# Myoelectric prosthetic arm with hand, right side

## Who needs it
Research groups study how people steer a powered hand with muscle signals. They need a below-elbow arm that volunteers can wear for a session. Each arm is fitted to one wearer. We expect 40 a year.

## What it does
- Each finger closes on its own. The thumb bends, and also moves under power between side and opposed grips.
- Fingers go from open to closed in air within 2 s. The thumb changes grip within 2.5 s.
- A grip holds when power fails, and the wearer can still get free.
- A sideways knock on the thumb does no damage.

## Loads
- 2 kg held in the palm
- 0.5 kg lifted by any one fingertip
- 10.8 N between the tips of thumb and index in a closed precision grip
- 220 N pull along the forearm

## Size and mass
- Hand at most 85 mm across the knuckles and 210 mm from wrist joint to middle fingertip
- Everything worn, with battery and sensors: at most 1.2 kg

## Must fit
- The wearer's limb, supplied as a scan. It ends about 120 mm behind the wrist joint. No harness.
- The quick-disconnect wrist: 36 mm plug body, four-pole coaxial contact rated 5 A
- Eight wireless muscle sensors, 33 x 24 x 13 mm, each with its own cell: six on the forearm, two on the upper arm with small heads that reach forearm skin
- An external decoder, over CAN
- 7.4 V supply, carried on the arm

## Use
- The other hand sets the wrist, in steps of 20° or finer. The hand comes off without tools, but never by turning alone.
- One switch stops all drives.
- Indoors, against sweating skin. No washing.

## Cost
- Aim for a build cost under €6,000, without sensors.

---

**What a fingertip asks of its knuckle**

The long fingers set the drive. From knuckle to middle joint is 47 mm, and from there to the pad 41 mm. If the outer joint follows the knuckle one for one, the tip moves as if its lever were at most 47 + 2 x 41 = 129 mm. Half a kilogram then asks 4.9 N x 129 mm = 0.63 N m. In the precision grip the thumb needs 10.8 N x 76 mm = 0.82 N m, and the index about the same. So I want 0.7 N m for good and nearly 1 N m for a while, and 50°/s or more in free air.

**Where the motors go**

The motors could lie in the palm and pull cords. But five gearmotors of 42 mm would fill the space that the board and the thumb's swing drive need. I put each motor inside its own digit. The palm stays free, and a finger comes off with one screw and, under the back cover, one plug.

A 10 mm coreless motor with a 64:1 planetary head is 41.6 mm long and ends 37 mm ahead of the knuckle, short of the middle joint at 44 or 45 mm. The little finger's joint is at 35 mm, so it takes a motor 10 mm shorter and a weaker drive.

**The knuckle drive**

A grip must hold without power. A brake would need room that a 13 mm tube lacks, so the last stage is a worm. Its lead angle is atan(0.6/7) = 4.9°, which locks in grease with a friction of 0.1. Mitre gears turn the drive square to the finger, and the worm climbs round a fixed 25-tooth wheel. The total is 64 x 25 = 1,600:1.

At 20% efficiency the long motor gives 0.70 N m for good and 0.99 N m at its current limit, at 69°/s in air. A 16:1 head would give about a quarter of the torque. A 256:1 head would need over 5 s to close.

At peak the teeth carry 0.99 N m / 7.5 mm = 132 N. The wheel is phosphor bronze, 4 mm wide, and hobbed to wrap round a hardened steel worm. A threaded bronze bush takes the thrust and sets the end play. The gear housing is milled from 7075 aluminium, since it holds motor, worm and pivot in line.

**Middle joints and tips**

A second motor per finger has no place to go. A cord loop anchored on the knuckle block pulls the outer segment in, and a torsion spring straightens it. Tubes, links and tips are sintered nylon. A rubber cap covers each tip, so that a pinch meets rubber at any angle.

**A thumb that gives way**

The swing drive lies across the palm near the wrist. With motor and head in line it would end 29 mm from the centre line, where the palm is only 22 mm to a side. A small spur gearbox folds the motor back beside its head and adds 1.5:1, for 2,400:1 in all. That gives 0.44 N m for good, 0.93 N m at peak and 45°/s.

A pinned wheel would pass every knock to its teeth. This wheel sits on a 10° cone, pressed by two disc springs with 525 N. With a friction of 0.1 in grease, the cone holds 0.1 x 525 N x 3.8 mm / sin 10° = 1.15 N m, and the washer behind the wheel adds about 0.25 N m. So it slips at 1.4 N m, above the drive's peak. That is about 16 N at the tip of the outstretched thumb, so the wearer can push it aside when power is gone. The palm must be held meanwhile, since the wrist's detents give way sooner. Because the wheel can slip, a magnet and a Hall sensor read the thumb's true angle.

**Palm**

An aluminium frame carries the four knuckle blocks at 18.5 mm pitch. It stands on the wrist platform on two screws, and a strut adds a third 17.2 mm away toward the palm. Two kilograms 72 mm ahead of the platform make 1.4 N m. With the palm up, that is 82 N between strut and frame screws. With the thumb up, it is at most 94 N on the frame's own two screws, which stand 15 mm apart. Nylon covers close the hand and are not counted on for this load.

**Wrist**

The stainless plug has 24 notches, one each 15°. Twelve sprung balls drop into them. Even at 2.5 N each they hold 12 x 2.5 N x 1.5 x 18 mm = 0.8 N m, where 1.5 is the wedge of a 3 mm ball in a 2.5 mm notch. Two kilograms held 25 mm off the axis ask 0.49 N m.

Three pins in a groove keep the plug in. They meet their gates only with the hand turned by 180°, and a sprung latch still holds it there until its knob is pulled.

**Socket, battery and sensors**

A carbon laminate would be thinner and stiffer, but each wearer would need a form and hours of lay-up. The cost aim decides for nylon, sintered straight from the scan and lacquered against sweat. Windows, battery well and switch seat then cost no extra work. The wall is 3.5 mm in front, 6.3 mm in the bars between the windows and 2.4 mm in the ears, which must spring over the elbow's condyles. The ears carry the arm without a harness.

The limb leaves the front of the socket empty, so the 68 x 13 x 34 mm battery goes there. An acetal adapter joins socket and wrist with six screws.

**Board, leads and stop**

Six current-limited bridges stop each digit on its object or end stop, so the fingers need no encoders. With all six at their limits the motors draw 4 x 0.89 + 2 x 0.61 = 4.8 A, and the board adds 0.15 A. That is inside the contact's 5 A, and the contact carries less still, since a bridge at its limit takes current from the supply for only part of each cycle. Four wires cross the wrist: supply and CAN. Each finger's lead has a loop of slack at the knuckle. The power switch sits between fuse and wrist and cuts all drives. The power board's five plugs all differ, so two leads cannot be swapped.

**Making forty a year**

Moulds for the nylon parts would never pay at this volume, so these are sintered. Most metal parts are milled or turned from stock. Motors, heads, small gears, plungers and latch are bought. Only the rubber cap has a mould, a simple pressed one that makes 200 a year.

**Assembly and service**

Worm and bushes go into the gear housing first, then the wired motor, then the tube over it. The finger is pinned to its wheel and block and screwed to the frame. The thumb and its swing drive go on the platform before the frame. The hand enters the wrist turned by 180°, and the latch goes in last.

The gear cap lifts for grease. The clutch nut is reached under the palm cover. A tendon is changed by drifting out two pins. The socket's leads have slack, so it draws back about 85 mm still plugged in.

**Check against the brief**

- **Size:** met. The hand is 76 mm wide (limit 85) and 190 mm long at its widest opening (limit 210).
- **Mass:** about 0.96 kg of the 1.2 kg by estimate, to be weighed.
- **Speed:** met by calculation. 95° of finger travel takes 1.4 s of the 2 s allowed, and the thumb's swing 2.1 s of 2.5 s.
- **2 kg in the palm:** met at the wrist (0.49 N m against 0.8 N m) and frame (94 N on M2.5 screws that bear over 500 N). The socket's comfort under it is to be tested.
- **0.5 kg on a fingertip:** met by calculation, but the little finger needs up to 0.51 N m against 0.30 N m rated and 0.63 N m peak. It lifts the load only briefly, then holds it on the worm.
- **10.8 N pinch:** met by calculation in the closed grip, above rated torque. The index needs most, 10.8 N x 81 mm = 0.87 N m against 0.99 N m peak. With the index nearly straight, the lever for a push square on the pad grows to 115 mm, and the force falls to 0.99 N m / 115 mm = 8.6 N.
- **220 N pull:** to be tested. One knuckle screw sees 65 MPa in shear (220 N / 3.4 mm²), and the acetal at the adapter's screws 10 MPa (73 N on 3 x 2.5 mm). The ears' hold on the elbow needs a wearer. On one finger hooked 25 mm out, the pull makes 5.5 N m, and its wheel's teeth would yield. The buyer must say whether one finger has to bear it all; if so, the wheel must be stronger.
- **Grip without power, and release:** the worms lock by calculation. Their margin under vibration is to be tested, and so is pushing the thumb aside with one hand. That does not open the fingers, and locked round a fixed rail the hand cannot turn by 180° to come off. The wearer then leaves by the socket: the other hand peels the sensors and pickup heads out of its openings and spreads the ears, and the limb draws out. The elbow needs about 6 mm of spread, which I estimate to load the nylon to 18 MPa. It bears about 45 MPa, or 45 / 18 = 2.5 times as much. Whether one hand manages all this must be tried on such a rail, with help at hand, before a volunteer uses the arm in a session.
- **Knocks on the thumb:** to be tested. By calculation the wrist turns at about 0.8 N m and the clutch slips at 1.4 N m under a sideways push, but a sharp knock, or one at the end of the swing, needs a trial. The finger wheels have no clutch, and I estimate that their teeth yield at about 4 N m.
- **Wrist interface, steps, removal, stop switch, sensors, CAN and 7.4 V:** met, the contact's current by calculation. The plug is 36 mm, a step is 15° against 20°, and all eight sensors have their places.
- **Limb, without a harness:** to be tested on the wearer. The model's socket follows a table of sections, into which each wearer's scan has yet to go.
- **Sweat:** to be tested. The socket's lacquer isn't in the model yet and must be specified first. The hand is not sealed.
- **Cost:** not costed. Sintered shapes, stock motors and the absence of large tools serve it, but parts and labour must be priced against the €6,000 before release.

The motor torques rest on typical winding figures and need a bench test. The pressed pins of the finger wheels may need hand fitting on some arms.

design.py (build123d, millimetres) builds the pieces and their assembly, and ends with product, the parts list, where each made piece names the folder of its shop programs. Its other words: bodies: what moves as one, the first standing still; joins: how the copies of a body hold; joints: a tree, each at 0 in the pose drawn; stops: copies that meet at the end of a range; couples: gears, screws, belts and cables; followers: pushed along until they touch; springs: their two ends; cables: drawn only; order: each copy with the way it comes from, and how far; show: about six seconds of the product at work; stands: false if it is held, hung or bolted down; yearly: how many are made in a year; spec: the ratings, loads, sizes and flows of such a product; drives: what moves each axis; tools: tool points with their payload. Part 1 of 4:

FILE: design.py
"""Below-elbow myoelectric prosthesis, right side: six-motor hand, detent wrist, adapter, windowed socket and muscle sensors."""

import functools
import math
from bisect import bisect
from itertools import accumulate
from types import SimpleNamespace

from build123d import *


# x runs along the forearm from the wrist to the elbow, y to the back of the hand, z to the index side.
ARM_HEIGHT = 40.2

# Fits
PIVOT_D, PIN_D = 3, 2  # ISO 2338 dowels in metal, knurled and coiled pins in nylon
TIGHT, RUNNING, PLAY = 0.02, 0.03, 0.04  # press fit; reamer oversize round a dowel; taken off a turned journal
GAP = 0.25  # beside a sintered face
NYLON_STOCK, GLUE_GAP = 0.04, 0.1  # pin holes are sintered this much small, then drilled; round a bonded bush
LEAD_IN = 0.3

# Worm stages
TEETH, WHEEL_W, WHEEL_EDGE, HOLLOW_R, PRESSURE = 25, 4, 0.1, 3, 25


def worm_stage(module, pitch_d, backlash, rim_d):
    """The sizes of a single-start worm and its wheel, whose rim is hollowed down to wheel_d."""
    lead = math.pi * module
    return SimpleNamespace(module=module, pitch_d=pitch_d, backlash=backlash, lead=lead, helix=math.degrees(math.atan(module / pitch_d)), wheel_d=module * (TEETH + 2), worm_d=pitch_d + 2 * module,
                           root_d=pitch_d - 2.5 * module, runout_d=pitch_d - 3 * module, groove=lead / 2 - 2.5 * module * math.tan(math.radians(PRESSURE)), centres=(module * TEETH + pitch_d) / 2,
                           hob_r=pitch_d / 2 + 1.25 * module, rim_d=rim_d)


BEND, SWING = worm_stage(0.6, 7, 0.1, 16.7), worm_stage(0.5, 6, 0.1, 14.3)  # the five digits; the thumb's swing
CENTRES = BEND.centres
WORM_HALF, WORM_SHOULDER, TOE_COLLAR_D, NECK_COLLAR_D, RUNOUT_L = 4, 4.3, 4, 5, 3
LOCK_R = 4.7  # the pin that keeps a digit's wheel from turning
TOE_D, TOE_END, NECK_D, NECK_END, WORM_END = 2, 7, 2.5, 8.2, 12
TOE_BUSH_D, TOE_BUSH_L, TOE_FLANGE_D, TOE_FLANGE_T = 3.5, 2, 5.5, 0.6
THRUST_THREAD, THRUST_PITCH, THRUST_L, THRUST_EDGE = 9, 0.5, 3.5, 1
THRUST_NOTCHES, THRUST_NOTCH_R, THRUST_NOTCH_W, THRUST_NOTCH_DEPTH = 4, 3.3, 1.2, 0.8
BUSH_FACE = WORM_SHOULDER + 0.03

# Motors and planetary heads of the 10 mm class, at their catalogue lengths (RE 10, GP 10 A), and mitre gears
MOTOR_D, SHAFT_D, SHAFT_L, SHAFT_FLAT, BRUSH_CAP_D, BRUSH_CAP_L = 10, 2, 4.8, 0.8, 7, 1
LONG_MOTOR, SHORT_MOTOR, HEAD_64 = 25, 15, 16.6  # the three-stage head bears 0.1 N m for good and 0.15 N m for a while
TAG_L, TAG_W, TAG_T, TAG_SPAN = 1.6, 1, 0.2, 2.3  # solder tags on the brush cap
MITRE_MODULE, MITRE_TEETH, MITRE_FACE, MITRE_HUB_D, MITRE_BACK = 0.5, 14, 1.7, 5, 6.3
MOTOR_FACE = MITRE_BACK + 0.2 - CENTRES
HUB_BEARING_D, HUB_BEARING_W = 8, 2  # MR85, on the hub of the motor's gear
HUB_BEARING_X = MITRE_BACK - HUB_BEARING_W - CENTRES

# A digit, from its knuckle pivot: x toward the tip, y toward the nail, z across
OFFSET = 14.5  # the motor's axis behind the pivot
OPEN, WIDE_OPEN, KNUCKLE_RANGE, MIDDLE_OPEN, COUPLING, TIP_BEND = 25, 20, 90, 10, 1, 20
BLOCK_W, BLOCK_PALM, BLOCK_BACK, BLOCK_REAR, BLOCK_END, BLOCK_SCREW, BLOCK_EDGE = 14, -8.5, -3.8, -31.5, -1.2, -27, 2
BLOCK_SEAM, SEAM_DEPTH, SOLE_W, SOLE_T = -20.8, 0.3, 16.9, 2
FACET, FACET_DEPTH = [(-16, 7.2), (6, 2.7)], 3  # x, z of the edge on the palm face
TONGUE_W, TONGUE_R, SLOT_W, SLOT_END = 8, 5, WHEEL_W + 0.1, -10
ANCHOR = (-7.4, -6.2)  # the tendon's pin in the block
HEEL_PADS, HEEL_PAD_GAP = (-13.2, -10.2), 6  # the opening stop, on both sides of the toe bush
HOUSING_W, HOUSING_R, HOUSING_ROUND, HOUSING_BACK, HOUSING_FACE, EAR_R = 15.6, 21.3, 5, -16.6, 4, 3.4
FORK_GAP, KNUCKLE_BUSH_D = TONGUE_W + 0.2, 4
CAP_FACE, CAP_BORE, THREAD_FROM, THREAD_TO = 19.5, 9.2, 3, 8.5
CAP_ANGLE = math.degrees(math.atan2(OFFSET, -CENTRES))
FLANGE_T, FLANGE_FOOT, FLARE_L, FLANGE_SCREW = 4.5, 3, 6, (5, 6)
NAIL_SCREW, NAIL_SEAT, NAIL_ROOM, NAIL_SCREW_L = (17.6, 6), -5.2, 3.3, 14  # from behind, through the housing
STOP_LAND, WHEEL_NOTCH = 6.6, 7.6  # under the tube's flange
TUBE_W, TUBE_H, TUBE_ROUND, TUBE_BORE = 13, 13.4, 5.4, 10.2
TENDON_D, TENDON_Y, TENDON_Z, CHANNEL_R, CHANNEL_W, LEAD_Y, LEAD_Z = 0.5, 9.7, 2.5, 5.8, 6.2, 11.4, 4.6
TAG_ROOM, TAG_ROOM_W, TAG_ROOM_TOP, LEAD_CHANNEL, CROSS_WAY = 2.2, 6.8, 0.7, 1.3, 0.8  # for tags, solder and lead behind the motor
GUIDE, GUIDE_D = (-9.7, -6.7), 2.5  # the tendon's guide pin, from the middle joint
LUG_R, LUG_W, SPRING_SLOT, FORK_R, FORK_W = 3.8, 8.4, 3.8, 5.8, 14.4
TENDON_PIN = (5.7, -1.9)
LUG_BUSH_D, LUG_BUSH_L, LUG_FLANGE_D, LUG_FLANGE_T, LUG_BUSH_FACE = 4, 1.9, 5.5, 0.5, 4.3
SEAM, TANG_END, TANG_H, TANG_W, TIP_SCREWS, TIP_SCREW_SEAT = 10.5, 21.5, 6, 4.2, (13.5, 18.5), 4
WIRE, COIL_R, COILS, COIL_PITCH, TUBE_LEG, LINK_LEG, PRELOAD = 0.4, 2.2, 6, 0.45, 4.7, 6.5, 55
PAD_D, PAD_R, PAD_SKIRT, PAD_T = 10.4, 4.7, 8.3, 1.3  # the rubber cap of a tip
PITCH = 18.5
# Each finger: x and z of its pivot, first segment, outer segment
FINGERS = {"index": (-98, 1.5 * PITCH, 45, 49), "middle": (-100, 0.5 * PITCH, 45, 49), "ring": (-95, -0.5 * PITCH, 44, 45), "little": (-88.5, -1.5 * PITCH, 35, 41)}

# Thumb. The carrier's x points away from the swing axis, its y along the arm.
SWING_Y, SWING_Z, SWING_POSE, SWING_RANGE = -8, 14, 9, 95
THUMB_PIVOT, THUMB_OPEN, THUMB_RANGE = (10, -45.7), 12, 60
THUMB_SEAM, THUMB_TANG, THUMB_PINS = 42, 8, (46, 2.4)
THUMB_TIP = [(42, -6.7, 6.7, -6.5, 6.5, 2.6), (52, -6.9, 7.4, -6.9, 6.9, 2.4), (61, -7.2, 5.8, -6.4, 6.4, 2.3), (72.8, -7.6, 2.9, -5.2, 5.2, 2), (76, -7.8, 2.2, -5, 5, 2)]
THUMB_BALL, THUMB_TIP_BEND = (81, -3.5), 8
CARRIER_W, FOOT_R, FOOT_END, SPINE, SPINE_T, HEAD_IN, HEAD_OUT = 14, 5.5, -25.2, -10.8, 3.3, -51.3, -58.7
HEAD_HOLE, HEAD_HOLE_D, HEAD_HOLE_DEPTH = (7, -53), 1, 2
SWING_X = -19.2  # the plane of the swing worm and its wheel
SWING_WORM_Y = SWING_Y + SWING.centres
SWING_BUSH_D, SWING_BUSH_L, SWING_FLANGE_D, SWING_FLANGE_T = 5, 4, 7.6, 0.5
JOURNAL_D, SPIGOT_BUSH_D, SPIGOT_BUSH_L, SPIGOT_FLANGE_D, SPIGOT_FLANGE_ROOM, END_PLAY = 4.5, 6.5, 3, 8, 8.2, 0.08
SPIGOT_D, SPIGOT_PITCH, SPIGOT_FLATS, SHANK_L, CROSS_PIN_D, CROSS_PIN_L, CROSS_PIN_AT = 6, 0.5, 5.2, 3.6, 1.5, 10, 1.8
CONE_D, CONE_ANGLE, TAKE_UP = 7.6, 10, 0.3  # the clutch's cone at its middle, and the wheel's room to wear in
CLUTCH_D, CLUTCH_WASHER_T, NUT_T, NUT_NOTCHES, NUT_NOTCH_R, NUT_NOTCH_W, NUT_NOTCH_DEPTH = 12.2, 0.5, 1.6, 6, 5.7, 1.6, 1
DISC, DISC_FITTED = (6.2, 12, 0.6), 0.7  # DIN 2093 disc spring, 0.95 high when free
HEAD_FACE, BOSS_FOOT = 2.5, -6
SPUR_MODULE, PINION_TEETH, GEAR_TEETH, SPUR_W, SPUR_GAP = 0.3, 18, 27, 1.3, 0.2  # the transfer gearbox, whose idler is as large as its pinion
CASE_W, CASE_FLOOR, CASE_ROOM_D, PINION_ROOM_D, LID_T, LID_SCREWS = 11, 1.5, 9.3, 6.6, 1, [(-15.7, -3.6), (-15.7, 3.6)]
NOSE_BOSS_D, ROTOR_SHAFT_D, ROTOR_FLAT, INPUT_SHAFT_D, INPUT_FLAT = 5.5, 1, 0.35, 1.5, 0.55
BRACKET_SCREWS, BRACKET_EAR = [(-8, -3), (8.6, 13.1)], 4.8  # y, z
SLEEVE_D, SLEEVE_BORE, SLEEVE_L, SLEEVE_SEAT = 3.5, 2.7, 5.5, 1.3  # hollow dowels through the platform, round its screws
FLANGE_X, FLANGE_THICK, FLANGE_EAR, FLANGE_SPAN = -61.3, 4.7, -9.8, 7.5
FLANGE_DOWEL_SPAN, DOWEL_L = 4.3, 6
MAGNET_D, MAGNET_T, WASHER, END_WASHER = 8, 1.5, (3.2, 7, 0.5), (2.7, 6, 0.5)
FAIRING_SCREW, FAIRING_TAP = -44.5, 5.2
THUMB_FAIRING = [(-48.5, -12.8, 9, -9.6, 9.6, 5), (-41, -13, 17, -10.6, 10.6, 4), (-31, -13.8, 18.5, -13.2, 13.2, 2.6), (-24, -15.3, 16.2, -15.3, 15.3, 2.1), (-19, -15.4, 15.6, -15.4, 15.4, 2)]
SKIRT_R, CHEEK, CHEEK_CONE = 14.2, 10, ((-49.5, 10.2), (-22, 16.1))  # the flat cheeks meet the cone in a crease

# Palm
PLATFORM_FRONT, PLATFORM_BACK, PLATFORM_D, LOBE_R, LOBE_BLEND = -13.5, -7.5, 38, 13.5, 5
PILOT_D, PILOT_L = 9, 1
BEAM_BACK, WEB_FRONT, WEB_BACK, BOARD_SEAT, FRAME_HALF, RIB_H = 4, 8, 12.6, 13.2, 31.5, 2
FRAME_SCREWS = [(10.3, -8.5), (10.3, 6.5)]  # y, z
CABLE_HOLE, CABLE_HOLE_D = (11.5, -1), 5
BOARD_REAR, BOARD_FRONT, BOARD_T = -23, -68, 1
BOARD_OUTLINE = [(BOARD_REAR, 14), (-40, 20), (BOARD_FRONT, 20)]  # x, half width
BOARD_SCREWS = [(-26.5, -10), (-26.5, 10), (-54.5, -16.6), (-54.5, 16.6)]  # x, z
BACK_SCREWS, BACK_SEAT = [(-66.5, 26.5), (-63.5, -23.6)], 5.5  # x, z
COVER_SCREW, COVER_SEAT = (-41, -6.5), -10.3
STRUT_SCREWS, STRUT_FOOT = [(-47, -7.3), (-53.5, -7.3)], (-6.9, -9.3)  # x, z on the frame's rail; y, z on the platform
STRUT_FACE, STRUT_W, STRUT_T, STRUT_STEP, RAIL = -8, 5.6, 5, -37, (-9.9, -4.2)
RIM_SCREWS = (245, 292)  # angles round the platform
WALL, RIM = 1.5, -3.4
# Back fairing: x, z of its two sides, height over each finger from the little one on, depth of the valleys, how far the shoulders are rounded
BACK = [(PLATFORM_BACK, -20.8, 20.8, (15.5, 20.3, 20.3, 15.5), 0, 1), (-16, -21.6, 21.6, (16.4, 20.5, 20.5, 16.4), 0, 0.9), (-28, -24.5, 24.5, (18.4, 21, 21, 18.4), 0, 0.6),
        (-42, -29.5, 29, (19.6, 21.6, 21.6, 19.6), 0, 0.4), (-56, -34.5, 33.3, (20.6, 22, 22, 20.4), 0, 0.3), (-68, -37.3, 36.7, (21.9, 22.6, 22.6, 21.5), 0.4, 0.2),
        (-80, -37.9, 37.9, (23.6, 23.5, 23.3, 22.9), 1.4, 0.1), (-90, -37.9, 37.9, (23.9, 23.9, 23.9, 23.9), 2.1, 0), (-98, -37.9, 37.9, (22.3, 23.7, 24, 24), 2.5, 0),
        (-106, -37.9, 37.9, (19, 21.5, 23.1, 22.5), 2.7, 0), (-114, -37.9, 37.9, (15.2, 17.8, 19.9, 19), 2.8, 0)]
HOOD = 13  # how far a hood reaches past its pivot
HOOD_RIB_X, HOOD_RIB_H, HOOD_RIB_T = -76, 3.2, 1.2
PALM = [(-67, -8.2, 8, -34, 20, 5, 0), (-56, -10, 9, -34, 20, 4, 0), (-42, -13.5, 12, -29.5, 20, 3.2, 0), (-28, -17.6, 17, -24.5, 20.4, 2.5, 0), (-16, -21, 21, -21.6, 21, 2.05, 0), (PLATFORM_BACK, -21, 21, -21, 21, 2, 0)]
PALM_EDGE = -2.4
GUARD_BORE = 19

# Wrist: the plug has the 36 mm body, the ring of notches and the coaxial contact of the quick-disconnect wrist.
# Three pins of the collar and the latch's sprung pin run in its groove. Thumb down it shows the three their gates, but comes out only once the latch is pulled and parked
PLUG_D, PLUG_SHOULDER, PLUG_END, PLUG_BORE, PLUG_FLOOR, PLUG_HOLE_D = 36, -2.6, 22.5, 30, -4.5, 6
PLUG_SEAMS, PLUG_SEAM_W = (4.5, 9.5), 0.7
PLUG_SCREW_R, PLUG_SCREWS = 11.5, (20, 110, 270)
NOTCHES, NOTCH_X, NOTCH_D, NOTCH_DEPTH = range(11, 360, 15), 15, 2.5, 1.2
PLUNGERS, PLUNGER_D, PLUNGER_L, PLUNGER_FACE, BALL_D, BALL_STROKE = NOTCHES[::2], 4, 5, 18.15, 3, 0.9
BAYONET_X, BAYONET_PINS, RELEASE = 19, (56, 176, 326), 180  # unevenly spaced, so that the gates meet them once in a turn
GROOVE_D, GROOVE_W, WRIST_SHAKE, GATE_R, GATE_W = 32.6, PIVOT_D + 0.3, 0.1, 17.9, 4
LATCH_ANGLE, LATCH_SEAT, LATCH_SEAT_D, LATCH_THREAD, LATCH_PITCH, LATCH_L, LATCH_STROKE, LATCH_HEX, LATCH_KNOB = 206, 29.5, 10, 6, 0.75, 10, 3, (8, 3), (12, 7)
COLLAR_FRONT, COLLAR_STEP, COLLAR_WEB, COLLAR_END, COLLAR_D, COLLAR_BODY_D, COLLAR_RECESS_D = -0.6, 12, (23, 24.5), 27, 43, 48, 39.5
ADAPTER_FRONT, ADAPTER_STEP, ADAPTER_END, ADAPTER_D, ADAPTER_BORE = 10, 45, 59, 60, 51
FIXING_X, FIXING_ANGLES, FIXING_SEAT, FIXING_ROOM = (16, 51), (-4, 116, 236), 28, 5.8
POWER_BOARD_D, POWER_BOARD_T, POWER_SCREW_R, POWER_SCREWS = 47.6, 1.6, 21.6, (25, 145, 265)
# The contact's halves sit on pilots that are cut in one chucking with the wrist's bearing faces, so they run within 0.07 of each other; their springs bridge 0.1 a side.
BANDS, BAND_L, BAND_PLAY, COAX_MOUTH, COAX_SCREW_R, COAX_FLANGE_D, COAX_FLANGE_T = (7, 5.6, 4.2, 2.8), 3, 0.1, 13.5, 10, 25, 4  # the coaxial plug
BUSHING_D, BUSHING_PILOT_L, BUSHING_SCREW_R, BUSHING_SCREWS, BUSHING_EAR_T = 11, 2.5, 7.7, (55, 235), 2.3  # its socket in the hand
NOSE_D, NOSE_X, RING_D, RING_BORE, RING_END = 50.6, 57, 43, 39, 69

# Socket and limb: x, height of the centre, half the height and half the width outside.
# The ears close in by 6 behind the elbow's condyles, and the arm hangs on these
ARM = [(59, 0, 25.4, 25.4), (75, 1, 26.7, 26.7), (100, 2, 29.8, 29.8), (125, 3, 33.6, 32.5), (150, 4, 36.5, 34), (175, 4.7, 38.9, 36.5), (200, 5.8, 41.4, 41.4), (218, 7.3, 42.6, 42.6), (235, 10, 42.9, 41),
       (255, 15, 42.4, 39.3), (275, 20.5, 42.2, 40.3), (300, 25, 43, 43), (330, 30.5, 43.4, 43.4), (355, 36.5, 44.6, 44.6)]
SOCKET_WALL, SKIN, SQUEEZE, BRIM, WINDOW_CORNER, CUP_X, CUP_DEPTH = 3.5, 3, 0.5, 0.9, 4, 121, 22
# x, wall: thick in the bars between the windows, which carry the top tongue, and thin in the ears, which spring over the condyles.
# 100 N on the tongue, or 6 of spread, gives about 18 MPa in the nylon
SOCKET_WALLS = [(59, SOCKET_WALL), (125, SOCKET_WALL), (160, 6.3), (185, 6.3), (212, 3), (235, 2.4), (265, 2.4), (285, SOCKET_WALL), (355, SOCKET_WALL)]
TRIM = [(214, 70), (203, 46), (200, 36), (210, 26), (227, 20.3), (246, 11), (260, 0), (266, -11), (262, -24.5), (252, -45)]  # x, z
WINDOWS = [(160.5, 6, 34, 44), (155.5, 114, 34, 50)]  # the two that take a pickup head as well as a sensor: x, angle from the front, length, width
BATTERY, BATTERY_X, FOAM_W, FOAM_T, BATTERY_GAP = (68, 13, 34), 48, 50, 1.5, 1
CUSHION_T, CUSHION_GAP, WELL_X, WELL_WALL, WELL_MOUTH = 3, 2.1, 71, 1.8, (0.7, 5)
RETAINER_W, RETAINER_T, RETAINER_SCREW_R, RETAINER_SCREWS = 16, 2, 21.7, (90, 270)
SWITCH_AT, PORT_AT, PANEL_T = (102, 165, 31.5), (102, 207, 30), 2  # x, angle, radius of the panel; the wall that the switch snaps into
SENSOR, NOSE_L, PICKUP, TAB = (33, 24, 13), 11, (22, 10.5, 6), (6, 18, 0.5)
# Sensors, all on the skin: x, angle from the front, depth of their seat under the socket's outside, turn about their own upright.
SEAT = 3.9
SKIN_SENSORS = [(155.5, 140, SEAT, 0), (160.5, -9, SEAT, 0), (203, -3, SEAT, 0), (201, 138, SEAT, 0), (201, 58, SEAT, 0), (203, -52, SEAT, 0)]
ARM_SENSORS = [(296, 103, SEAT, 0), (312, -11, SEAT, 0)]
PICKUPS = [(163, 24, 3.6, 0), (158, 87, 3.6, 0)]
TABS = [(222, 58, 2.9, 0), (148, 28, 3.7, 0), (288, 1, 4.6, 90)]


def polar(r, angle):
    return r * math.cos(math.radians(angle)), r * math.sin(math.radians(angle))


def around(x, r, angle):
    """A point round the forearm's axis; the angle runs from the palm side over the top."""
    y, z = polar(r, angle)
    return Vector(x, -y, z)


def radial(x, r, angle):
    return Plane(around(x, r, angle), x_dir=(1, 0, 0), z_dir=around(0, 1, angle))


def across(y):
    """A sketch plane at this y, drawn in x and z; it faces the palm."""
    return Plane.XZ.offset(-y)


def boss(at, way, d, length, mode=Mode.ADD):
    add(Solid.make_cylinder(d / 2, length, Plane(at, z_dir=way)), mode=mode)


def bore(at, way, d, depth, point=False, sink=0):
    """A hole, with the drill's point or a 90 degree countersink."""
    boss(at, way, d, depth, Mode.SUBTRACT)
    if point:
        add(Solid.make_cone(d / 2, 0, 0.3 * d, Plane(Vector(at) + Vector(way) * depth, z_dir=way)), mode=Mode.SUBTRACT)
    if sink:
        add(Solid.make_cone(sink / 2, d / 2, (sink - d) / 2, Plane(at, z_dir=way)), mode=Mode.SUBTRACT)


COARSE = {1.6: 0.35, 2: 0.4, 2.5: 0.45, 3: 0.5, 5: 0.8}


def tapped(at, way, d, depth):
    """A blind thread, drilled three pitches deeper."""
    bore(at, way, d - COARSE[d], depth + 3 * COARSE[d], point=True)
    bore(at, way, d, depth)


def outline(corners, plane=Plane.XY):
    """A sketch through corners (x, y) or (x, y, radius)."""
    turn = sum(a[0] * b[1] - b[0] * a[1] for a, b in zip(corners, [*corners[1:], corners[0]]))
    with BuildSketch(plane, mode=Mode.PRIVATE) as sketch:
        Polygon(*[c[:2] for c in corners[:: 1 if turn > 0 else -1]], align=None)
        for x, y, r in (c for c in corners if len(c) == 3):
            fillet(sketch.vertices().sort_by_distance((x, y, 0))[0], r)
    return sketch.sketch


def slab(x0, x1, y0, y1, z0, z1, mode=Mode.ADD):
    add(Solid.make_box(x1 - x0, y1 - y0, z1 - z0, Plane((x0, y0, z0))), mode=mode)


def section(x, y0, y1, z0, z1, n):
    """The outline across X at x. n: 2 an ellipse, 3 full, 6 nearly square."""
    y, z, edges = (y0 + y1) / 2, (z0 + z1) / 2, []
    for high in (z1 - z, z0 - z):
        turns = [k * math.pi / 200 for k in range(201)]
        fine = [Vector(x, y + (y1 - y) * math.copysign(abs(math.cos(t)) ** (2 / n), math.cos(t)), z + high * abs(math.sin(t)) ** (2 / n) * (0 < k < 200)) for k, t in enumerate(turns)]
        run = [0, *accumulate((b - a).length for a, b in zip(fine, fine[1:]))]
        spots = [(bisect(run, s := run[-1] * k / 12) - 1, s) for k in range(1, 12)]
        points = [fine[0], *(fine[i] + (fine[i + 1] - fine[i]) * ((s - run[i]) / (run[i + 1] - run[i])) for i, s in spots), fine[-1]]
        ways = [Vector(0, 0, way * math.copysign(run[-1] / 12, high)) for way in (1, -1)]
        edges.append(Edge.make_spline(points, ways, parameters=list(range(13)), scale=False))
    return Wire(edges)


def even(rows, count=22):
    """Rows at even steps, on curves that pass through the given ones and never overshoot them."""
    steps = [math.hypot(b[0] - a[0], max(abs(v - u) for u, v in zip(a[1:5], b[1:5]))) for a, b in zip(rows, rows[1:])]
    rates = [[(v - u) / h for u, v in zip(a, b)] for a, b, h in zip(rows, rows[1:], steps)]
    slopes = [rates[0], *([2 * p * q / (p + q) if p * q > 0 else 0 for p, q in zip(a, b)] for a, b in zip(rates, rates[1:])), rates[-1]]
    out = []
    for i in range(count):
        s, k = i * sum(steps) / (count - 1), 0
        while k < len(steps) - 1 and s > steps[k]:
            s, k = s - steps[k], k + 1
        t, h = s / steps[k], steps[k]
        out.append([(1 + 2 * t) * (1 - t) ** 2 * a + t * (1 - t) ** 2 * h * p + t * t * (3 - 2 * t) * b + t * t * (t - 1) * h * q for a, b, p, q in zip(rows[k], rows[k + 1], slopes[k], slopes[k + 1])])
    return out


def dome(row, depth):
    x, y0, y1, z0, z1, n = row
    y, z = (y0 + y1) / 2, (z0 + z1) / 2
    return [(x + depth * (1 - math.sqrt(1 - f * f)), y + (y0 - y) * f, y + (y1 - y) * f, z + (z0 - z) * f, z + (z1 - z) * f, n) for f in (0.2, 0.35, 0.5, 0.65, 0.8, 0.9, 0.97, 1)]


def body(rows, start=0, end=0, count=22):
    """A smooth solid along X through rows (x, y0, y1, z0, z1, n); start and end are the depths of domes that close it."""
    rows = [r[:6] for r in rows]
    rows = (dome(rows[0], start) if start else rows[:1]) + rows[1:-1] + (dome(rows[-1], -end)[::-1] if end else rows[-1:])
    return Solid.make_loft([section(*r) for r in even(rows, count)])


# ---- Gearing

def gear_outline(plane, module, teeth, pressure, backlash, first=0):
    """Involute teeth; the first points at this angle."""
    pitch_r, root_r, tip_r, step = module * teeth / 2, module * (teeth / 2 - 1.25), module * (teeth / 2 + 1), 360 / teeth
    base_r = pitch_r * math.cos(math.radians(pressure))
    thick = module * math.pi / 2 - backlash
    involute = lambda r: math.tan(math.acos(base_r / max(r, base_r))) - math.acos(base_r / max(r, base_r))
    half = lambda r: math.degrees(thick / 2 / pitch_r + involute(pitch_r) - involute(r))
    with BuildSketch(plane, mode=Mode.PRIVATE) as sketch:
        with BuildLine():
            for middle in (first + k * step for k in range(teeth)):
                rise, fall = ([polar(r, middle + side * half(r)) for r in (root_r, pitch_r, tip_r)] for side in (-1, 1))
                ThreePointArc(*rise)
                Line(rise[2], fall[2])
                ThreePointArc(*fall[::-1])
                Line(fall[0], polar(root_r, middle + step - half(root_r)))
        make_face()
    return sketch.sketch


def tooth_gap(stage, z):
    """The gap toward +X that a hob of the worm's own size leaves at this height, as it rolls with the wheel."""
    r, rise, slope = stage.pitch_d / 2, stage.module / 2, math.tan(math.radians(PRESSURE))
    crest, foot = math.sqrt(stage.hob_r**2 - z * z), max(math.sqrt((r - stage.module) ** 2 - z * z), stage.centres - stage.rim_d / 2)

    def rolled(u, y, touch=0):
        return Vector(stage.centres - u, touch, z).rotate(Axis.Z, math.degrees((y - touch) / (stage.centres - r)))

    def flank(side, u):  # u runs from the hob's axis toward the wheel's
        reach = math.hypot(u, z)
        y = rise * math.atan2(z, u) + side * (stage.lead / 4 + stage.backlash / 2 + (r - reach) * slope)
        return rolled(u, y, (u - r) * reach / (rise * z / reach + side * slope * u))

    left, right = ([flank(side, crest + (foot - crest) * k / 4) for k in range(5)] for side in (-1, 1))
    curves = (left[::-1], [left[0], rolled(crest, rise * math.atan2(z, crest)), right[0]], right)
    return Wire([*(Edge.make_spline(points, parameters=list(range(len(points)))) for points in curves), Edge.make_line(right[-1], left[-1])])


def worm_wheel(stage):
    """Plunge-hobbed: the teeth wrap round the worm and bear along lines. A tooth points along +X."""
    half = WHEEL_W / 2
    chamfer(Cylinder(stage.rim_d / 2, WHEEL_W).edges().filter_by(GeomType.CIRCLE), WHEEL_EDGE)
    Torus(stage.wheel_d / 2 + HOLLOW_R, HOLLOW_R, mode=Mode.SUBTRACT)
    gap = Solid.make_loft([tooth_gap(stage, (half + 0.1) * k / 3) for k in range(-3, 4)])
    add([Rot(0, 0, (k + 0.5) * 360 / TEETH) * gap for k in range(TEETH)], mode=Mode.SUBTRACT)


def make_worm_wheel():
    with BuildPart() as part:
        worm_wheel(BEND)
        for side in (-1, 1):
            bore((0, 0, side * WHEEL_W / 2), (0, 0, -side), PIVOT_D, WHEEL_W, sink=PIVOT_D + 2 * LEAD_IN)
        bore((-LOCK_R, 0, WHEEL_W / 2), (0, 0, -1), PIN_D, WHEEL_W, sink=PIN_D + 2 * LEAD_IN)
    return part.part


def cone_r(z):
    """The radius of the clutch's cone, so far from the middle of the swing wheel."""
    return CONE_D / 2 + z * math.tan(math.radians(CONE_ANGLE))


def make_swing_wheel():
    """Two disc springs in series press it on the spigot's greased cone with 525 N. The nut is set so that it slips at 1.4 N m,
    one and a half times the drive's peak: a knock turns the thumb aside and spares the teeth"""
    with BuildPart() as part:
        worm_wheel(SWING)
        Cone(cone_r(-WHEEL_W / 2), cone_r(WHEEL_W / 2), WHEEL_W, mode=Mode.SUBTRACT)
    return part.part


def worm_thread(stage):
    """Cuts the right-hand groove, which passes +X at z = 0."""
    root, top = stage.root_d / 2, stage.worm_d / 2 + 0.1
    wide = stage.groove / 2 + (top - root) * math.tan(math.radians(PRESSURE))
    groove = outline([(root, -stage.groove / 2), (top, -wide), (top, wide), (root, stage.groove / 2)], Plane.XZ)
    turn = Solid.sweep(groove.face(), Edge.make_helix(stage.lead, stage.lead, stage.pitch_d / 2), is_frenet=True)
    for k in range(-3, 3):
        add(Pos(0, 0, k * stage.lead) * turn, mode=Mode.SUBTRACT)


def worm_toe(stage, stock):
    toe = (TOE_D - PLAY) / 2 + stock
    return [(0, -TOE_END), (toe - 0.2, -TOE_END), (toe, 0.2 - TOE_END), (toe, -WORM_SHOULDER), (TOE_COLLAR_D / 2, -WORM_SHOULDER), (TOE_COLLAR_D / 2, -WORM_HALF),
            (stage.worm_d / 2, -WORM_HALF), (stage.worm_d / 2, WORM_HALF)]


def worm_profile(stock=0):
    neck, seat = (NECK_D - PLAY) / 2 + stock, (SHAFT_D + TIGHT) / 2 + stock
    return [*worm_toe(BEND, stock), (NECK_COLLAR_D / 2, WORM_HALF), (NECK_COLLAR_D / 2, WORM_SHOULDER), (neck, WORM_SHOULDER), (neck, NECK_END), (seat, NECK_END),
            (seat, WORM_END - 0.3), (seat - 0.15, WORM_END), (0, WORM_END)]


def make_worm():
    with BuildPart() as part:
        revolve(outline(worm_profile(), Plane.YZ), Axis.Z)
        worm_thread(BEND)
    return part.part


SWING_WORM_END, SWING_SEAT_L, SWING_SET_Z, SWING_SET_L = SWING_Z - HEAD_FACE - WASHER[2] - 0.1, 5, 8.8, 2.5


def swing_worm_profile(stock=0):
    """Its hub bears on a washer on the gearhead's face, so that the gearhead's shaft takes no thrust."""
    hub, r, runout = WORM_HALF + RUNOUT_L, SWING.worm_d / 2, SWING.runout_d / 2
    return [*worm_toe(SWING, stock), (runout, WORM_HALF), (runout, hub), (r, hub), (r, SWING_WORM_END - 0.8), (r - 0.8, SWING_WORM_END), (0, SWING_WORM_END)]


def make_swing_worm():
    with BuildPart() as part:
        revolve(outline(swing_worm_profile(), Plane.YZ), Axis.Z)
        worm_thread(SWING)
        bore((0, 0, SWING_WORM_END), (0, 0, -1), SHAFT_D, SWING_SEAT_L, point=True)
        bore((SWING.worm_d / 2, 0, SWING_SET_Z), (-1, 0, 0), 2, SWING.worm_d / 2 - 0.1)
    return part.part


def bush_profile(inside, outside, length, flange_d, flange_t):
    """A flanged bush; its thrust face is z = 0."""
    end = -flange_t - length
    return [(inside / 2, 0), (flange_d / 2, 0), (flange_d / 2, -flange_t), ((outside + TIGHT) / 2, -flange_t), ((outside + TIGHT) / 2, end + 0.3), (outside / 2 - 0.15, end), (inside / 2, end)]


TOE_BUSH = bush_profile(TOE_D, TOE_BUSH_D, TOE_BUSH_L, TOE_FLANGE_D, TOE_FLANGE_T)
SWING_BUSH = bush_profile(PIVOT_D + RUNNING, SWING_BUSH_D, SWING_BUSH_L, SWING_FLANGE_D, SWING_FLANGE_T)
LUG_BUSH = bush_profile(PIVOT_D + RUNNING, LUG_BUSH_D, LUG_BUSH_L, LUG_FLANGE_D, LUG_FLANGE_T)
SPIGOT_BUSH = bush_profile(JOURNAL_D, SPIGOT_BUSH_D, SPIGOT_BUSH_L, SPIGOT_FLANGE_D, SWING_FLANGE_T)
THRUST_BUSH = [(NECK_D / 2, 0), (THRUST_THREAD / 2 - THRUST_EDGE, 0), (THRUST_THREAD / 2, THRUST_EDGE), (THRUST_THREAD / 2, THRUST_L), (NECK_D / 2, THRUST_L)]
EAR_T = (HOUSING_W - FORK_GAP) / 2
KNUCKLE_BUSH = [((PIVOT_D + RUNNING) / 2, 0), (KNUCKLE_BUSH_D / 2 - 0.15, 0), ((KNUCKLE_BUSH_D + TIGHT) / 2, LEAD_IN), ((KNUCKLE_BUSH_D + TIGHT) / 2, EAR_T), ((PIVOT_D + RUNNING) / 2, EAR_T)]


def turned(profile):
    with BuildPart() as part:
        revolve(outline(profile, Plane.XZ), Axis.Z)
    return part.part


def make_toe_bush():
    return turned(TOE_BUSH)


def make_swing_bush():
    return turned(SWING_BUSH)


def make_lug_bush():
    return turned(LUG_BUSH)


def make_spigot_bush():
    return turned(SPIGOT_BUSH)


def make_knuckle_bush():
    return turned(KNUCKLE_BUSH)


def make_thrust_bush():
    """Takes the grip's thrust. With the gear cap off, a blade reaches its notches past the mitre gear and sets the worm's end play."""
    with BuildPart() as part:
        revolve(outline(THRUST_BUSH, Plane.XZ), Axis.Z)
        with BuildSketch(Plane.XY.offset(THRUST_L)):
            with PolarLocations(THRUST_THREAD / 2, THRUST_NOTCHES):
                SlotCenterToCenter(THRUST_THREAD - 2 * THRUST_NOTCH_R, THRUST_NOTCH_W)
        extrude(amount=-THRUST_NOTCH_DEPTH, mode=Mode.SUBTRACT)
    return part.part


def make_mitre_gear(flat=False):
    """Bought. The cone's apex is the origin, and a tooth points along +X."""
    r, s, step, shoulder = MITRE_MODULE * MITRE_TEETH / 2, MITRE_MODULE * math.sqrt(0.5), 360 / MITRE_TEETH, MITRE_BACK - HUB_BEARING_W
    root, back, toe = r - 1.25 * s, r + 1.25 * s, 1 - MITRE_FACE / math.hypot(r, r)
    flank = [(-1.4, 0.84), (-0.5, 0.82), (0, 0.73), (0.5, 0.54), (1, 0.27)]  # height and half thickness, in modules
    heel = [Vector(r + h * s, side * t * MITRE_MODULE, r - h * s) for side in (-1, 1) for h, t in flank[::-side]]
    tooth = Solid.make_loft([Wire.make_polygon([p * f for p in heel]) for f in (0.99, toe + 0.01)], ruled=True)
    blank = [(SHAFT_D / 2, back * toe), (root * toe, back * toe), (root, back), (2 * r - shoulder, shoulder), (MITRE_HUB_D / 2, shoulder), (MITRE_HUB_D / 2, MITRE_BACK), (SHAFT_D / 2, MITRE_BACK)]
    with BuildPart() as part:
        revolve(outline(blank, Plane.XZ), Axis.Z)
        add([Rot(0, 0, k * step) * tooth for k in range(MITRE_TEETH)])
        if flat:  # the motor's gear has a D bore
            with Locations(Rot(0, 0, -step / 2) * Pos(SHAFT_FLAT + RUNNING / 2, 0, back * toe)):
                Box(0.4, 1.5, MITRE_BACK - back * toe, align=(Align.MIN, Align.CENTER, Align.MIN))
    return part.part


# ---- Digits

def stop_face(angle, *places):
    """Where the land under a tube's flange lies when its digit has closed to this angle."""
    return [tuple(Vector(x, STOP_LAND - 0.02).rotate(Axis.Z, -angle))[:2] for x in places]


HEEL = polar(EAR_R, -90 - WIDE_OPEN)
HEEL_PAD_TOP = Vector(HEEL).rotate(Axis.Z, -WIDE_OPEN).Y - 0.01


def make_knuckle_block():
    """Its nose is the finger's closing stop; the housing's heel opens flat onto its two pads. Block and foot are one piece, with their seam engraved"""
    half, tongue, sole = BLOCK_W / 2, TONGUE_W / 2, SOLE_W / 2
    high, low = stop_face(OPEN + KNUCKLE_RANGE, 2.3, 6.3)
    with BuildPart() as part:
        extrude(outline([(BLOCK_BACK, -half), (BLOCK_BACK, half), (BLOCK_PALM, half, BLOCK_EDGE), (BLOCK_PALM, -half, BLOCK_EDGE)], Plane.YZ.offset(BLOCK_REAR)), BLOCK_END - BLOCK_REAR)
        side = [(BLOCK_REAR, half, 2), (-4.5, half), (BLOCK_END, tongue)]
        extrude(outline([*side, *[(c[0], -c[1], *c[2:]) for c in side[::-1]]], across(0)), -BLOCK_PALM, mode=Mode.INTERSECT)
        nose = [(-8, BLOCK_PALM), (low[0], BLOCK_PALM), (TONGUE_R, high[1], 3), (TONGUE_R, 0), (-TONGUE_R, 0), (-TONGUE_R, BLOCK_BACK, 1.6), (-8, BLOCK_BACK)]
        extrude(outline(nose), tongue, both=True)
        Cylinder(TONGUE_R, TONGUE_W)
        for s in (-1, 1):
            start, end = (Vector(x, BLOCK_PALM, s * z) for x, z in FACET)
            wedge = outline([(-1, s), (FACET_DEPTH, -s * FACET_DEPTH), (-1, -s * FACET_DEPTH)], Plane(start, x_dir=(0, 1, 0), z_dir=start - end))
            extrude(wedge, -(end - start).length, mode=Mode.SUBTRACT)
        side = [(BLOCK_REAR, sole, 2), (BLOCK_SEAM, sole, 1), (BLOCK_SEAM + 2, half)]
        extrude(outline([*side, *[(c[0], -c[1], *c[2:]) for c in side[::-1]]], across(BLOCK_BACK)), SOLE_T)
        extrude(outline([(BLOCK_SEAM - SEAM_DEPTH, BLOCK_PALM), (BLOCK_SEAM + SEAM_DEPTH, BLOCK_PALM), (BLOCK_SEAM, BLOCK_PALM + SEAM_DEPTH)]), half, both=True, mode=Mode.SUBTRACT)
        for z0, z1 in ((-half, -HEEL_PAD_GAP / 2), (HEEL_PAD_GAP / 2, half)):
            slab(*HEEL_PADS, BLOCK_BACK, HEEL_PAD_TOP, z0, z1)
        with BuildSketch(across(TONGUE_R)):
            SlotOverall(-2 * SLOT_END, SLOT_W)
        extrude(amount=TONGUE_R - BLOCK_PALM, mode=Mode.SUBTRACT)
        for at, d in BLOCK_PINS:
            bore(at, (0, 0, -1), d - TIGHT, BLOCK_W, sink=d + 2 * LEAD_IN)
        bore((BLOCK_SCREW, BLOCK_PALM, 0), (0, 1, 0), 2.7, 5, sink=5.6)
    return part.part


# A tooth of the wheel points at the worm when the finger is open.
LOCK_ANGLE = -OPEN - 3 * 360 / TEETH
TONGUE_PINS = [((0, 0, TONGUE_W / 2), PIVOT_D), ((*polar(LOCK_R, LOCK_ANGLE), TONGUE_W / 2), PIN_D)]
BLOCK_PINS = [*TONGUE_PINS, ((*ANCHOR, BLOCK_W / 2), PIN_D)]


def housing_section(plane, foot):
    return outline([(foot, -HOUSING_W / 2), (HOUSING_R, -HOUSING_W / 2, HOUSING_ROUND), (HOUSING_R, HOUSING_W / 2, HOUSING_ROUND), (foot, HOUSING_W / 2)], plane)


@functools.cache
def knuckle():
    """The outside of gear housing and gear cap together."""
    toe = HEEL[0] - (TOE_END + HEEL[1]) / math.tan(math.radians(WIDE_OPEN))
    with BuildPart() as part:
        revolve(housing_section(Plane.YZ, 0), Axis.Z, 170)
        extrude(housing_section(Plane.YZ, -EAR_R), HOUSING_FACE)
        side = [(HOUSING_FACE, FLANGE_FOOT), (HOUSING_FACE, HOUSING_R + 1), (HOUSING_BACK, HOUSING_R + 1), (HOUSING_BACK, -TOE_END, 3), (toe, -TOE_END), HEEL, polar(EAR_R, -10)]
        extrude(outline(side), HOUSING_W, both=True, mode=Mode.INTERSECT)
        Cylinder(EAR_R, HOUSING_W)
    return part.part


CAP_PLANE = Plane((*polar(CAP_FACE, CAP_ANGLE), 0), z_dir=(*polar(1, CAP_ANGLE), 0))
LEAD_D, LEAD_TURN, LEAD_EXIT, LEAD_FLOOR, GROMMET_L = 1.5, MOTOR_FACE - 1.4, 2, HOUSING_W / 2 - 1.4, 9  # the motor lead's way out
LEAD_DEPTH, LEAD_DROP = HOUSING_FACE - LEAD_TURN - 0.3, HOUSING_W / 2 - LEAD_Z + 0.4
LEAD_WAY = [(HOUSING_FACE, LEAD_Y, LEAD_Z), (MOTOR_FACE, LEAD_Y, LEAD_Z + 0.1), (LEAD_TURN, LEAD_Y - 0.2, 5.9),
            *[(LEAD_TURN + share * (HOUSING_BACK - LEAD_TURN), LEAD_Y + share * (LEAD_EXIT - LEAD_Y), LEAD_FLOOR + 0.7) for share in (0.15, 0.55, 1)]]
# Slots for tongue and tendon, and for the wheel: floor, end, width
HOUSING_SLOTS, SLOT_CORNER = [(-5.7, 8.7, FORK_GAP), (-BEND.wheel_d / 2 - 0.4, 6.8, WHEEL_W + 0.8)], 1.55
WORM_FLOOR, MITRE_ROOM, MOTOR_SEAT_D = -BUSH_FACE - TOE_FLANGE_T, 7.8, MOTOR_D + 0.05


def make_gear_housing(bored=True):
    with BuildPart() as part:
        add(knuckle())
        split(bisect_by=CAP_PLANE, keep=Keep.BOTTOM)
        if not bored:
            return part.part
        for floor, end, width in HOUSING_SLOTS:
            slot = [(-8, -width / 2), (end, -width / 2, SLOT_CORNER), (end, width / 2, SLOT_CORNER), (-8, width / 2)]
            extrude(outline(slot, Plane.YZ.offset(floor)), HOUSING_FACE - floor, mode=Mode.SUBTRACT)
        for d, low in ((THRUST_THREAD - THRUST_PITCH, WORM_FLOOR), (THRUST_THREAD, THREAD_FROM), (CAP_BORE, THREAD_TO)):
            bore((-CENTRES, low, 0), (0, 1, 0), d, HOUSING_R - low)
        bore((-CENTRES, WORM_FLOOR, 0), (0, -1, 0), TOE_BUSH_D, TOE_END, sink=TOE_BUSH_D + 2 * LEAD_IN)
        bore((HOUSING_FACE, OFFSET, 0), (-1, 0, 0), MOTOR_SEAT_D, HOUSING_FACE - MOTOR_FACE, sink=MOTOR_D + 2 * LEAD_IN)
        bore((HOUSING_FACE, OFFSET, 0), (-1, 0, 0), HUB_BEARING_D, HOUSING_FACE - HUB_BEARING_X)
        bore((HOUSING_FACE, OFFSET, 0), (-1, 0, 0), MITRE_ROOM, HOUSING_FACE + CENTRES - 1)
        for side in (-1, 1):
            bore((0, 0, side * HOUSING_W / 2), (0, 0, -side), KNUCKLE_BUSH_D, HOUSING_W / 2, sink=KNUCKLE_BUSH_D + 2 * LEAD_IN)
            tapped((HOUSING_FACE, FLANGE_SCREW[0], side * FLANGE_SCREW[1]), (-1, 0, 0), 1.6, 4.4)
            bore((NAIL_SEAT, NAIL_SCREW[0], side * NAIL_SCREW[1]), (1, 0, 0), 1.7, HOUSING_FACE - NAIL_SEAT)
            bore((NAIL_SEAT, NAIL_SCREW[0], side * NAIL_SCREW[1]), (-1, 0, 0), NAIL_ROOM, -HOUSING_BACK)
        bore(LEAD_WAY[0], (-1, 0, 0), LEAD_D, LEAD_DEPTH)
        bore((LEAD_TURN, LEAD_Y, HOUSING_W / 2), (0, 0, -1), 2, LEAD_DROP, point=True)
        with BuildSketch(Plane.XY.offset(LEAD_FLOOR)):
            SlotCenterPoint((HOUSING_BACK, LEAD_EXIT), (LEAD_TURN, LEAD_Y), LEAD_D + 0.1)
        extrude(amount=2, mode=Mode.SUBTRACT)
    return part.part


def make_gear_cap():
    with BuildPart() as pilot:
        boss((-CENTRES, THREAD_TO, 0), (0, 1, 0), CAP_BORE - 0.4, 12)
        split(bisect_by=CAP_PLANE.offset(-0.8))
        split(bisect_by=CAP_PLANE, keep=Keep.BOTTOM)
        split(bisect_by=Plane.YZ.offset(0.5 - CENTRES), keep=Keep.BOTTOM)
    with BuildPart() as part:
        add(knuckle())
        split(bisect_by=CAP_PLANE)
        add(pilot.part)
    return part.part


def tube_section(x, width=TUBE_W, top=OFFSET + TUBE_H / 2, corner=TUBE_ROUND):
    low, z = OFFSET - TUBE_H / 2, width / 2
    return outline([(low, -z, corner), (top, -z, corner), (top, z, corner), (low, z, corner)], Plane.YZ.offset(x))

def motor_tube(end):
    """Flange, flare and tube of a first segment. Two screws hold it on the palm side, two on the nail side."""
    front = HOUSING_FACE + FLANGE_T
    extrude(housing_section(Plane.YZ.offset(HOUSING_FACE), FLANGE_FOOT), FLANGE_T)
    for top, width in ((STOP_LAND, TONGUE_W), (WHEEL_NOTCH, WHEEL_W)):
        slab(HOUSING_FACE, front, 0, top, -width / 2 - GAP, width / 2 + GAP, Mode.SUBTRACT)
    loft([tube_section(front, HOUSING_W, HOUSING_R, HOUSING_ROUND), tube_section(front + FLARE_L)], ruled=True)
    extrude(tube_section(front + FLARE_L), end - front - FLARE_L)
    for side in (-1, 1):
        bore((HOUSING_FACE, FLANGE_SCREW[0], side * FLANGE_SCREW[1]), (1, 0, 0), 1.8, FLANGE_T)
        bore((HOUSING_FACE, NAIL_SCREW[0], side * NAIL_SCREW[1]), (1, 0, 0), 1.25, NAIL_SEAT + NAIL_SCREW_L + 0.5 - HOUSING_FACE)


def motor_bore(motor):
    """The tube slips over the wired motor, whose gearhead is bonded in the housing. The lead lies beside the can and crosses behind it to the tags."""
    end = MOTOR_FACE + HEAD_64 + motor
    can, floor, top = end - BRUSH_CAP_L, end + TAG_ROOM, OFFSET + TAG_ROOM_TOP
    bore((HOUSING_FACE, OFFSET, 0), (1, 0, 0), TUBE_BORE, can + 0.4 - HOUSING_FACE)
    bore((HOUSING_FACE, OFFSET, 0), (1, 0, 0), BRUSH_CAP_D + 0.4, end + 0.4 - HOUSING_FACE)
    bore(LEAD_WAY[0], (1, 0, 0), LEAD_CHANNEL, can - HOUSING_FACE)
    with BuildSketch(Plane.YZ.offset(can), mode=Mode.PRIVATE) as cross_way:
        with Locations((LEAD_Y, (LEAD_Z + TAG_SPAN) / 2)):
            SlotCenterToCenter(LEAD_Z - TAG_SPAN, LEAD_CHANNEL, rotation=90)
    extrude(cross_way.sketch, CROSS_WAY, mode=Mode.SUBTRACT)
    extrude(outline([(can, LEAD_Y), (floor - 1.1, LEAD_Y), (floor, LEAD_Y + 0.9), (floor, top), (can, top)]), TAG_ROOM_W / 2, both=True, mode=Mode.SUBTRACT)


def finger_tube(length, motor):
    at = lambda x, y, *r: (length + x, OFFSET + y, *r)
    guide, half = at(*GUIDE), CHANNEL_W / 2
    with BuildPart() as channel:  # one way for both strands, so that the closed loop of the tendon draws through
        boss((HOUSING_FACE, OFFSET, 0), (1, 0, 0), 2 * CHANNEL_R, guide[0] - HOUSING_FACE)
        slab(HOUSING_FACE, guide[0], 0, OFFSET, -half, half, Mode.INTERSECT)
        extrude(outline([(HOUSING_FACE, WHEEL_NOTCH + 0.4), (HOUSING_FACE + FLANGE_T + 1, TENDON_Y), (HOUSING_FACE, TENDON_Y)]), half, both=True)
    with BuildPart() as part:
        motor_tube(length - 1)
        extrude(outline([at(-14.5, -4), at(-14.5, -6.4), at(-11, -8.9, 2), at(-7.5, -8.9, 2), at(-7.5, -4)]), 5, both=True)
        extrude(outline([at(0, 0), at(-7.4, -5.4), at(-7.6, -10), at(0, -10)]), FORK_W, both=True, mode=Mode.SUBTRACT)
        for side in (-1, 1):  # room for the fork's cheeks
            with BuildSketch(Plane.XY.offset(side * LUG_W / 2)):
                with Locations(at(0, 0)):
                    Circle(FORK_R + 0.4)
                Polygon(at(0, 8), at(-2, 8), at(-2, 4), at(-5.6, 2), at(-6.4, -4), at(-6.8, -6), at(0, -6), align=None)
            extrude(amount=side * 4, mode=Mode.SUBTRACT)
        with Locations(at(0, 0)):
            Cylinder(LUG_R, LUG_W)
            Hole((LUG_BUSH_D + GLUE_GAP) / 2)
        for side in (-1, 1):
            bore((*at(0, 0), side * (LUG_BUSH_FACE - LUG_FLANGE_T)), (0, 0, side), LUG_FLANGE_D + 0.3, 1)
        slab(length - 3.2, length + LUG_R, OFFSET - LUG_R, OFFSET + LUG_R + 0.2, -SPRING_SLOT / 2, SPRING_SLOT / 2, Mode.SUBTRACT)
        slab(length - TUBE_LEG - 0.6, length, OFFSET + COIL_R - 0.7, OFFSET + COIL_R + WIRE / 2, -SPRING_SLOT / 2, SPRING_SLOT / 2, Mode.SUBTRACT)
        motor_bore(motor)
        slab(guide[0] - 1.9, length - 4, 0, TENDON_Y + 0.9, -half, half, Mode.SUBTRACT)
        add(channel.part, mode=Mode.SUBTRACT)
        with Locations(guide):
            Hole((GUIDE_D - NYLON_STOCK) / 2)
    return part.part


def make_long_tube():
    return finger_tube(FINGERS["index"][2], LONG_MOTOR)


def make_ring_tube():
    return finger_tube(FINGERS["ring"][2], LONG_MOTOR)


def make_little_tube():
    return finger_tube(FINGERS["little"][2], SHORT_MOTOR)


def make_thumb_tube():
    with BuildPart() as part:
        motor_tube(THUMB_SEAM)
        motor_bore(LONG_MOTOR)
        slab(THUMB_SEAM, THUMB_SEAM + THUMB_TANG, OFFSET - 4.8, OFFSET + 4.8, -2, 2)
        chamfer(part.faces().sort_by(Axis.X)[-1].edges(), 0.5)
        with Locations(*[(THUMB_PINS[0], OFFSET + side * THUMB_PINS[1]) for side in (-1, 1)]):
            Hole((PIN_D - NYLON_STOCK) / 2)
    return part.part


def make_middle_link():
    """The fork of the middle joint, with the tang that carries the fingertip."""
    with BuildPart() as part:
        add(body([(-FORK_R - 1, -7, 7, -FORK_W / 2, FORK_W / 2, 4), (2, -6.6, 6.8, -FORK_W / 2, FORK_W / 2, 4), (7, -5.4, 6.1, -6.6, 6.6, 3.2), (SEAM, -5, 5.8, -5.8, 5.8, 2.6)], count=8))
        with BuildSketch():
            Circle(FORK_R)
            Polygon((0, -5.2), (SEAM + 1, -5.2), (SEAM + 1, 7), (6, 7), polar(FORK_R, 100), align=None)
        extrude(amount=FORK_W, both=True, mode=Mode.INTERSECT)
        throat = [(-8, 8), (-8, -8), (10.3, -8), (10.3, -5.2), (7.6, -3.4), (7.6, 0), (4.3, 0.4), (4.3, 4.4, 3.5), (0.4, 4.4), (0.4, 8)]
        extrude(outline(throat), LUG_W / 2 + GAP, both=True, mode=Mode.SUBTRACT)
        slab(0, LINK_LEG + 0.6, COIL_R - 0.8, COIL_R + WIRE / 2, -SPRING_SLOT / 2, SPRING_SLOT / 2, Mode.SUBTRACT)
        slab(SEAM, TANG_END, -TANG_H / 2, TANG_H / 2, -TANG_W / 2, TANG_W / 2)
        chamfer(part.faces().sort_by(Axis.X)[-1].edges(), 0.5)
        Hole((PIVOT_D - NYLON_STOCK) / 2)
        with Locations(TENDON_PIN):
            Hole((PIN_D - NYLON_STOCK) / 2)
        with Locations(*[(x, 0) for x in TIP_SCREWS]):
            Hole(0.8)
    return part.part


def pad_plane(x, y, angle):
    """Its origin is the centre of the tip's ball, its z runs out of the tip and its x to the palm side."""
    return Plane((x, y, 0), x_dir=(*polar(1, -angle - 90), 0), z_dir=(*polar(1, -angle), 0))


def finger_pad(length):
    return pad_plane(length - PAD_R, -5.1, TIP_BEND)


THUMB_PAD = pad_plane(*THUMB_BALL, THUMB_TIP_BEND)


def thimble(under=0):
    """The outside of a tip pad, or what lies so far under it."""
    r, draft = PAD_R - under, math.degrees(math.atan2(PAD_D / 2 - PAD_R, PAD_SKIRT))
    with BuildPart(mode=Mode.PRIVATE) as part:
        with BuildSketch(Plane.XZ):
            with BuildLine():
                Polyline((0, r), (0, -PAD_SKIRT), (PAD_D / 2 - under, -PAD_SKIRT), polar(r, draft))
                ThreePointArc(polar(r, draft), polar(r, 45), (0, r))
            make_face()
        revolve(axis=Axis.Z)
    return part.part


def pad_peg(plane):
    split(bisect_by=plane.offset(-PAD_SKIRT), keep=Keep.BOTTOM)
    add(plane.location * thimble(PAD_T + 0.03))


def fingertip(length):
    rows = [(SEAM, -5, 5.8, -5.8, 5.8, 2.6), (length - 22, -4.9, 5.5, -5.4, 5.4, 2.5), (length - 15, -6.9, 4.2, -5.3, 5.3, 2.05), (length - 9, -9, 1.9, -5.1, 5.1, 2)]
    with BuildPart() as part:
        add(body(rows, count=14))
        slab(SEAM, TANG_END + 0.4, -TANG_H / 2 - 0.1, TANG_H / 2 + 0.1, -TANG_W / 2, TANG_W / 2 + 0.2, Mode.SUBTRACT)
        for x in TIP_SCREWS:
            bore((x, 0, -TIP_SCREW_SEAT), (0, 0, -1), 4.1, 3)
            bore((x, 0, -TIP_SCREW_SEAT), (0, 0, 1), 2.2, 8.5)
        pad_peg(finger_pad(length))
    return part.part


def make_long_tip():
    return fingertip(FINGERS["index"][3])


def make_ring_tip():
    return fingertip(FINGERS["ring"][3])


def make_little_tip():
    return fingertip(FINGERS["little"][3])


def make_thumb_tip():
    with BuildPart() as part:
        add(body(THUMB_TIP, count=14))
        slab(THUMB_SEAM, THUMB_SEAM + THUMB_TANG + 0.4, -4.95, 4.95, -2.15, 2.15, Mode.SUBTRACT)
        with Locations(*[(THUMB_PINS[0], side * THUMB_PINS[1]) for side in (-1, 1)]):
            Hole((PIN_D - NYLON_STOCK) / 2)
        pad_peg(THUMB_PAD)
    return part.part


def make_tip_pad():
    """A rubber cap over the whole end of the digit, so that a pinch meets on rubber at any angle."""
    with BuildPart() as part:
        add(thimble())
        add(thimble(PAD_T), mode=Mode.SUBTRACT)
    return part.part


SPRING_WIND = 360 * COILS + MIDDLE_OPEN
SPRING_RISE = COIL_PITCH * SPRING_WIND / 360


def make_return_spring():
    """Straightens the middle joint; its close coils are drawn as a ring"""
    with BuildPart() as part:
        Cylinder(COIL_R + WIRE / 2 + 0.01, SPRING_RISE + WIRE + 0.02)
        Hole(COIL_R - WIRE / 2 - 0.01)
        boss((0, COIL_R, SPRING_RISE / 2), (-1, 0, 0), WIRE, TUBE_LEG)
        boss((*polar(COIL_R, 90 - MIDDLE_OPEN), -SPRING_RISE / 2), (*polar(1, -MIDDLE_OPEN), 0), WIRE, LINK_LEG)
    return part.part


# ---- Thumb swing

FOOT = SWING_X - WHEEL_W / 2 - TAKE_UP
HEAD_ROUND, HEAD_CORNER, HEAD_NOSE = 4, 5, 13
SPINE_LAND = (5.2, 8)  # along the housing's back, between the sweep of its toe and the gear cap
CARRIER_SLOT_FLOOR, CARRIER_SLOT_END = 3.3, THUMB_PIVOT[1] - BEND.wheel_d / 2


def head_plan():
    half = CARRIER_W / 2
    return outline([(x, z, HEAD_CORNER) for x, z in ((SPINE, -half), (HEAD_NOSE, -half), (HEAD_NOSE, half), (SPINE, half))], across(HEAD_IN))
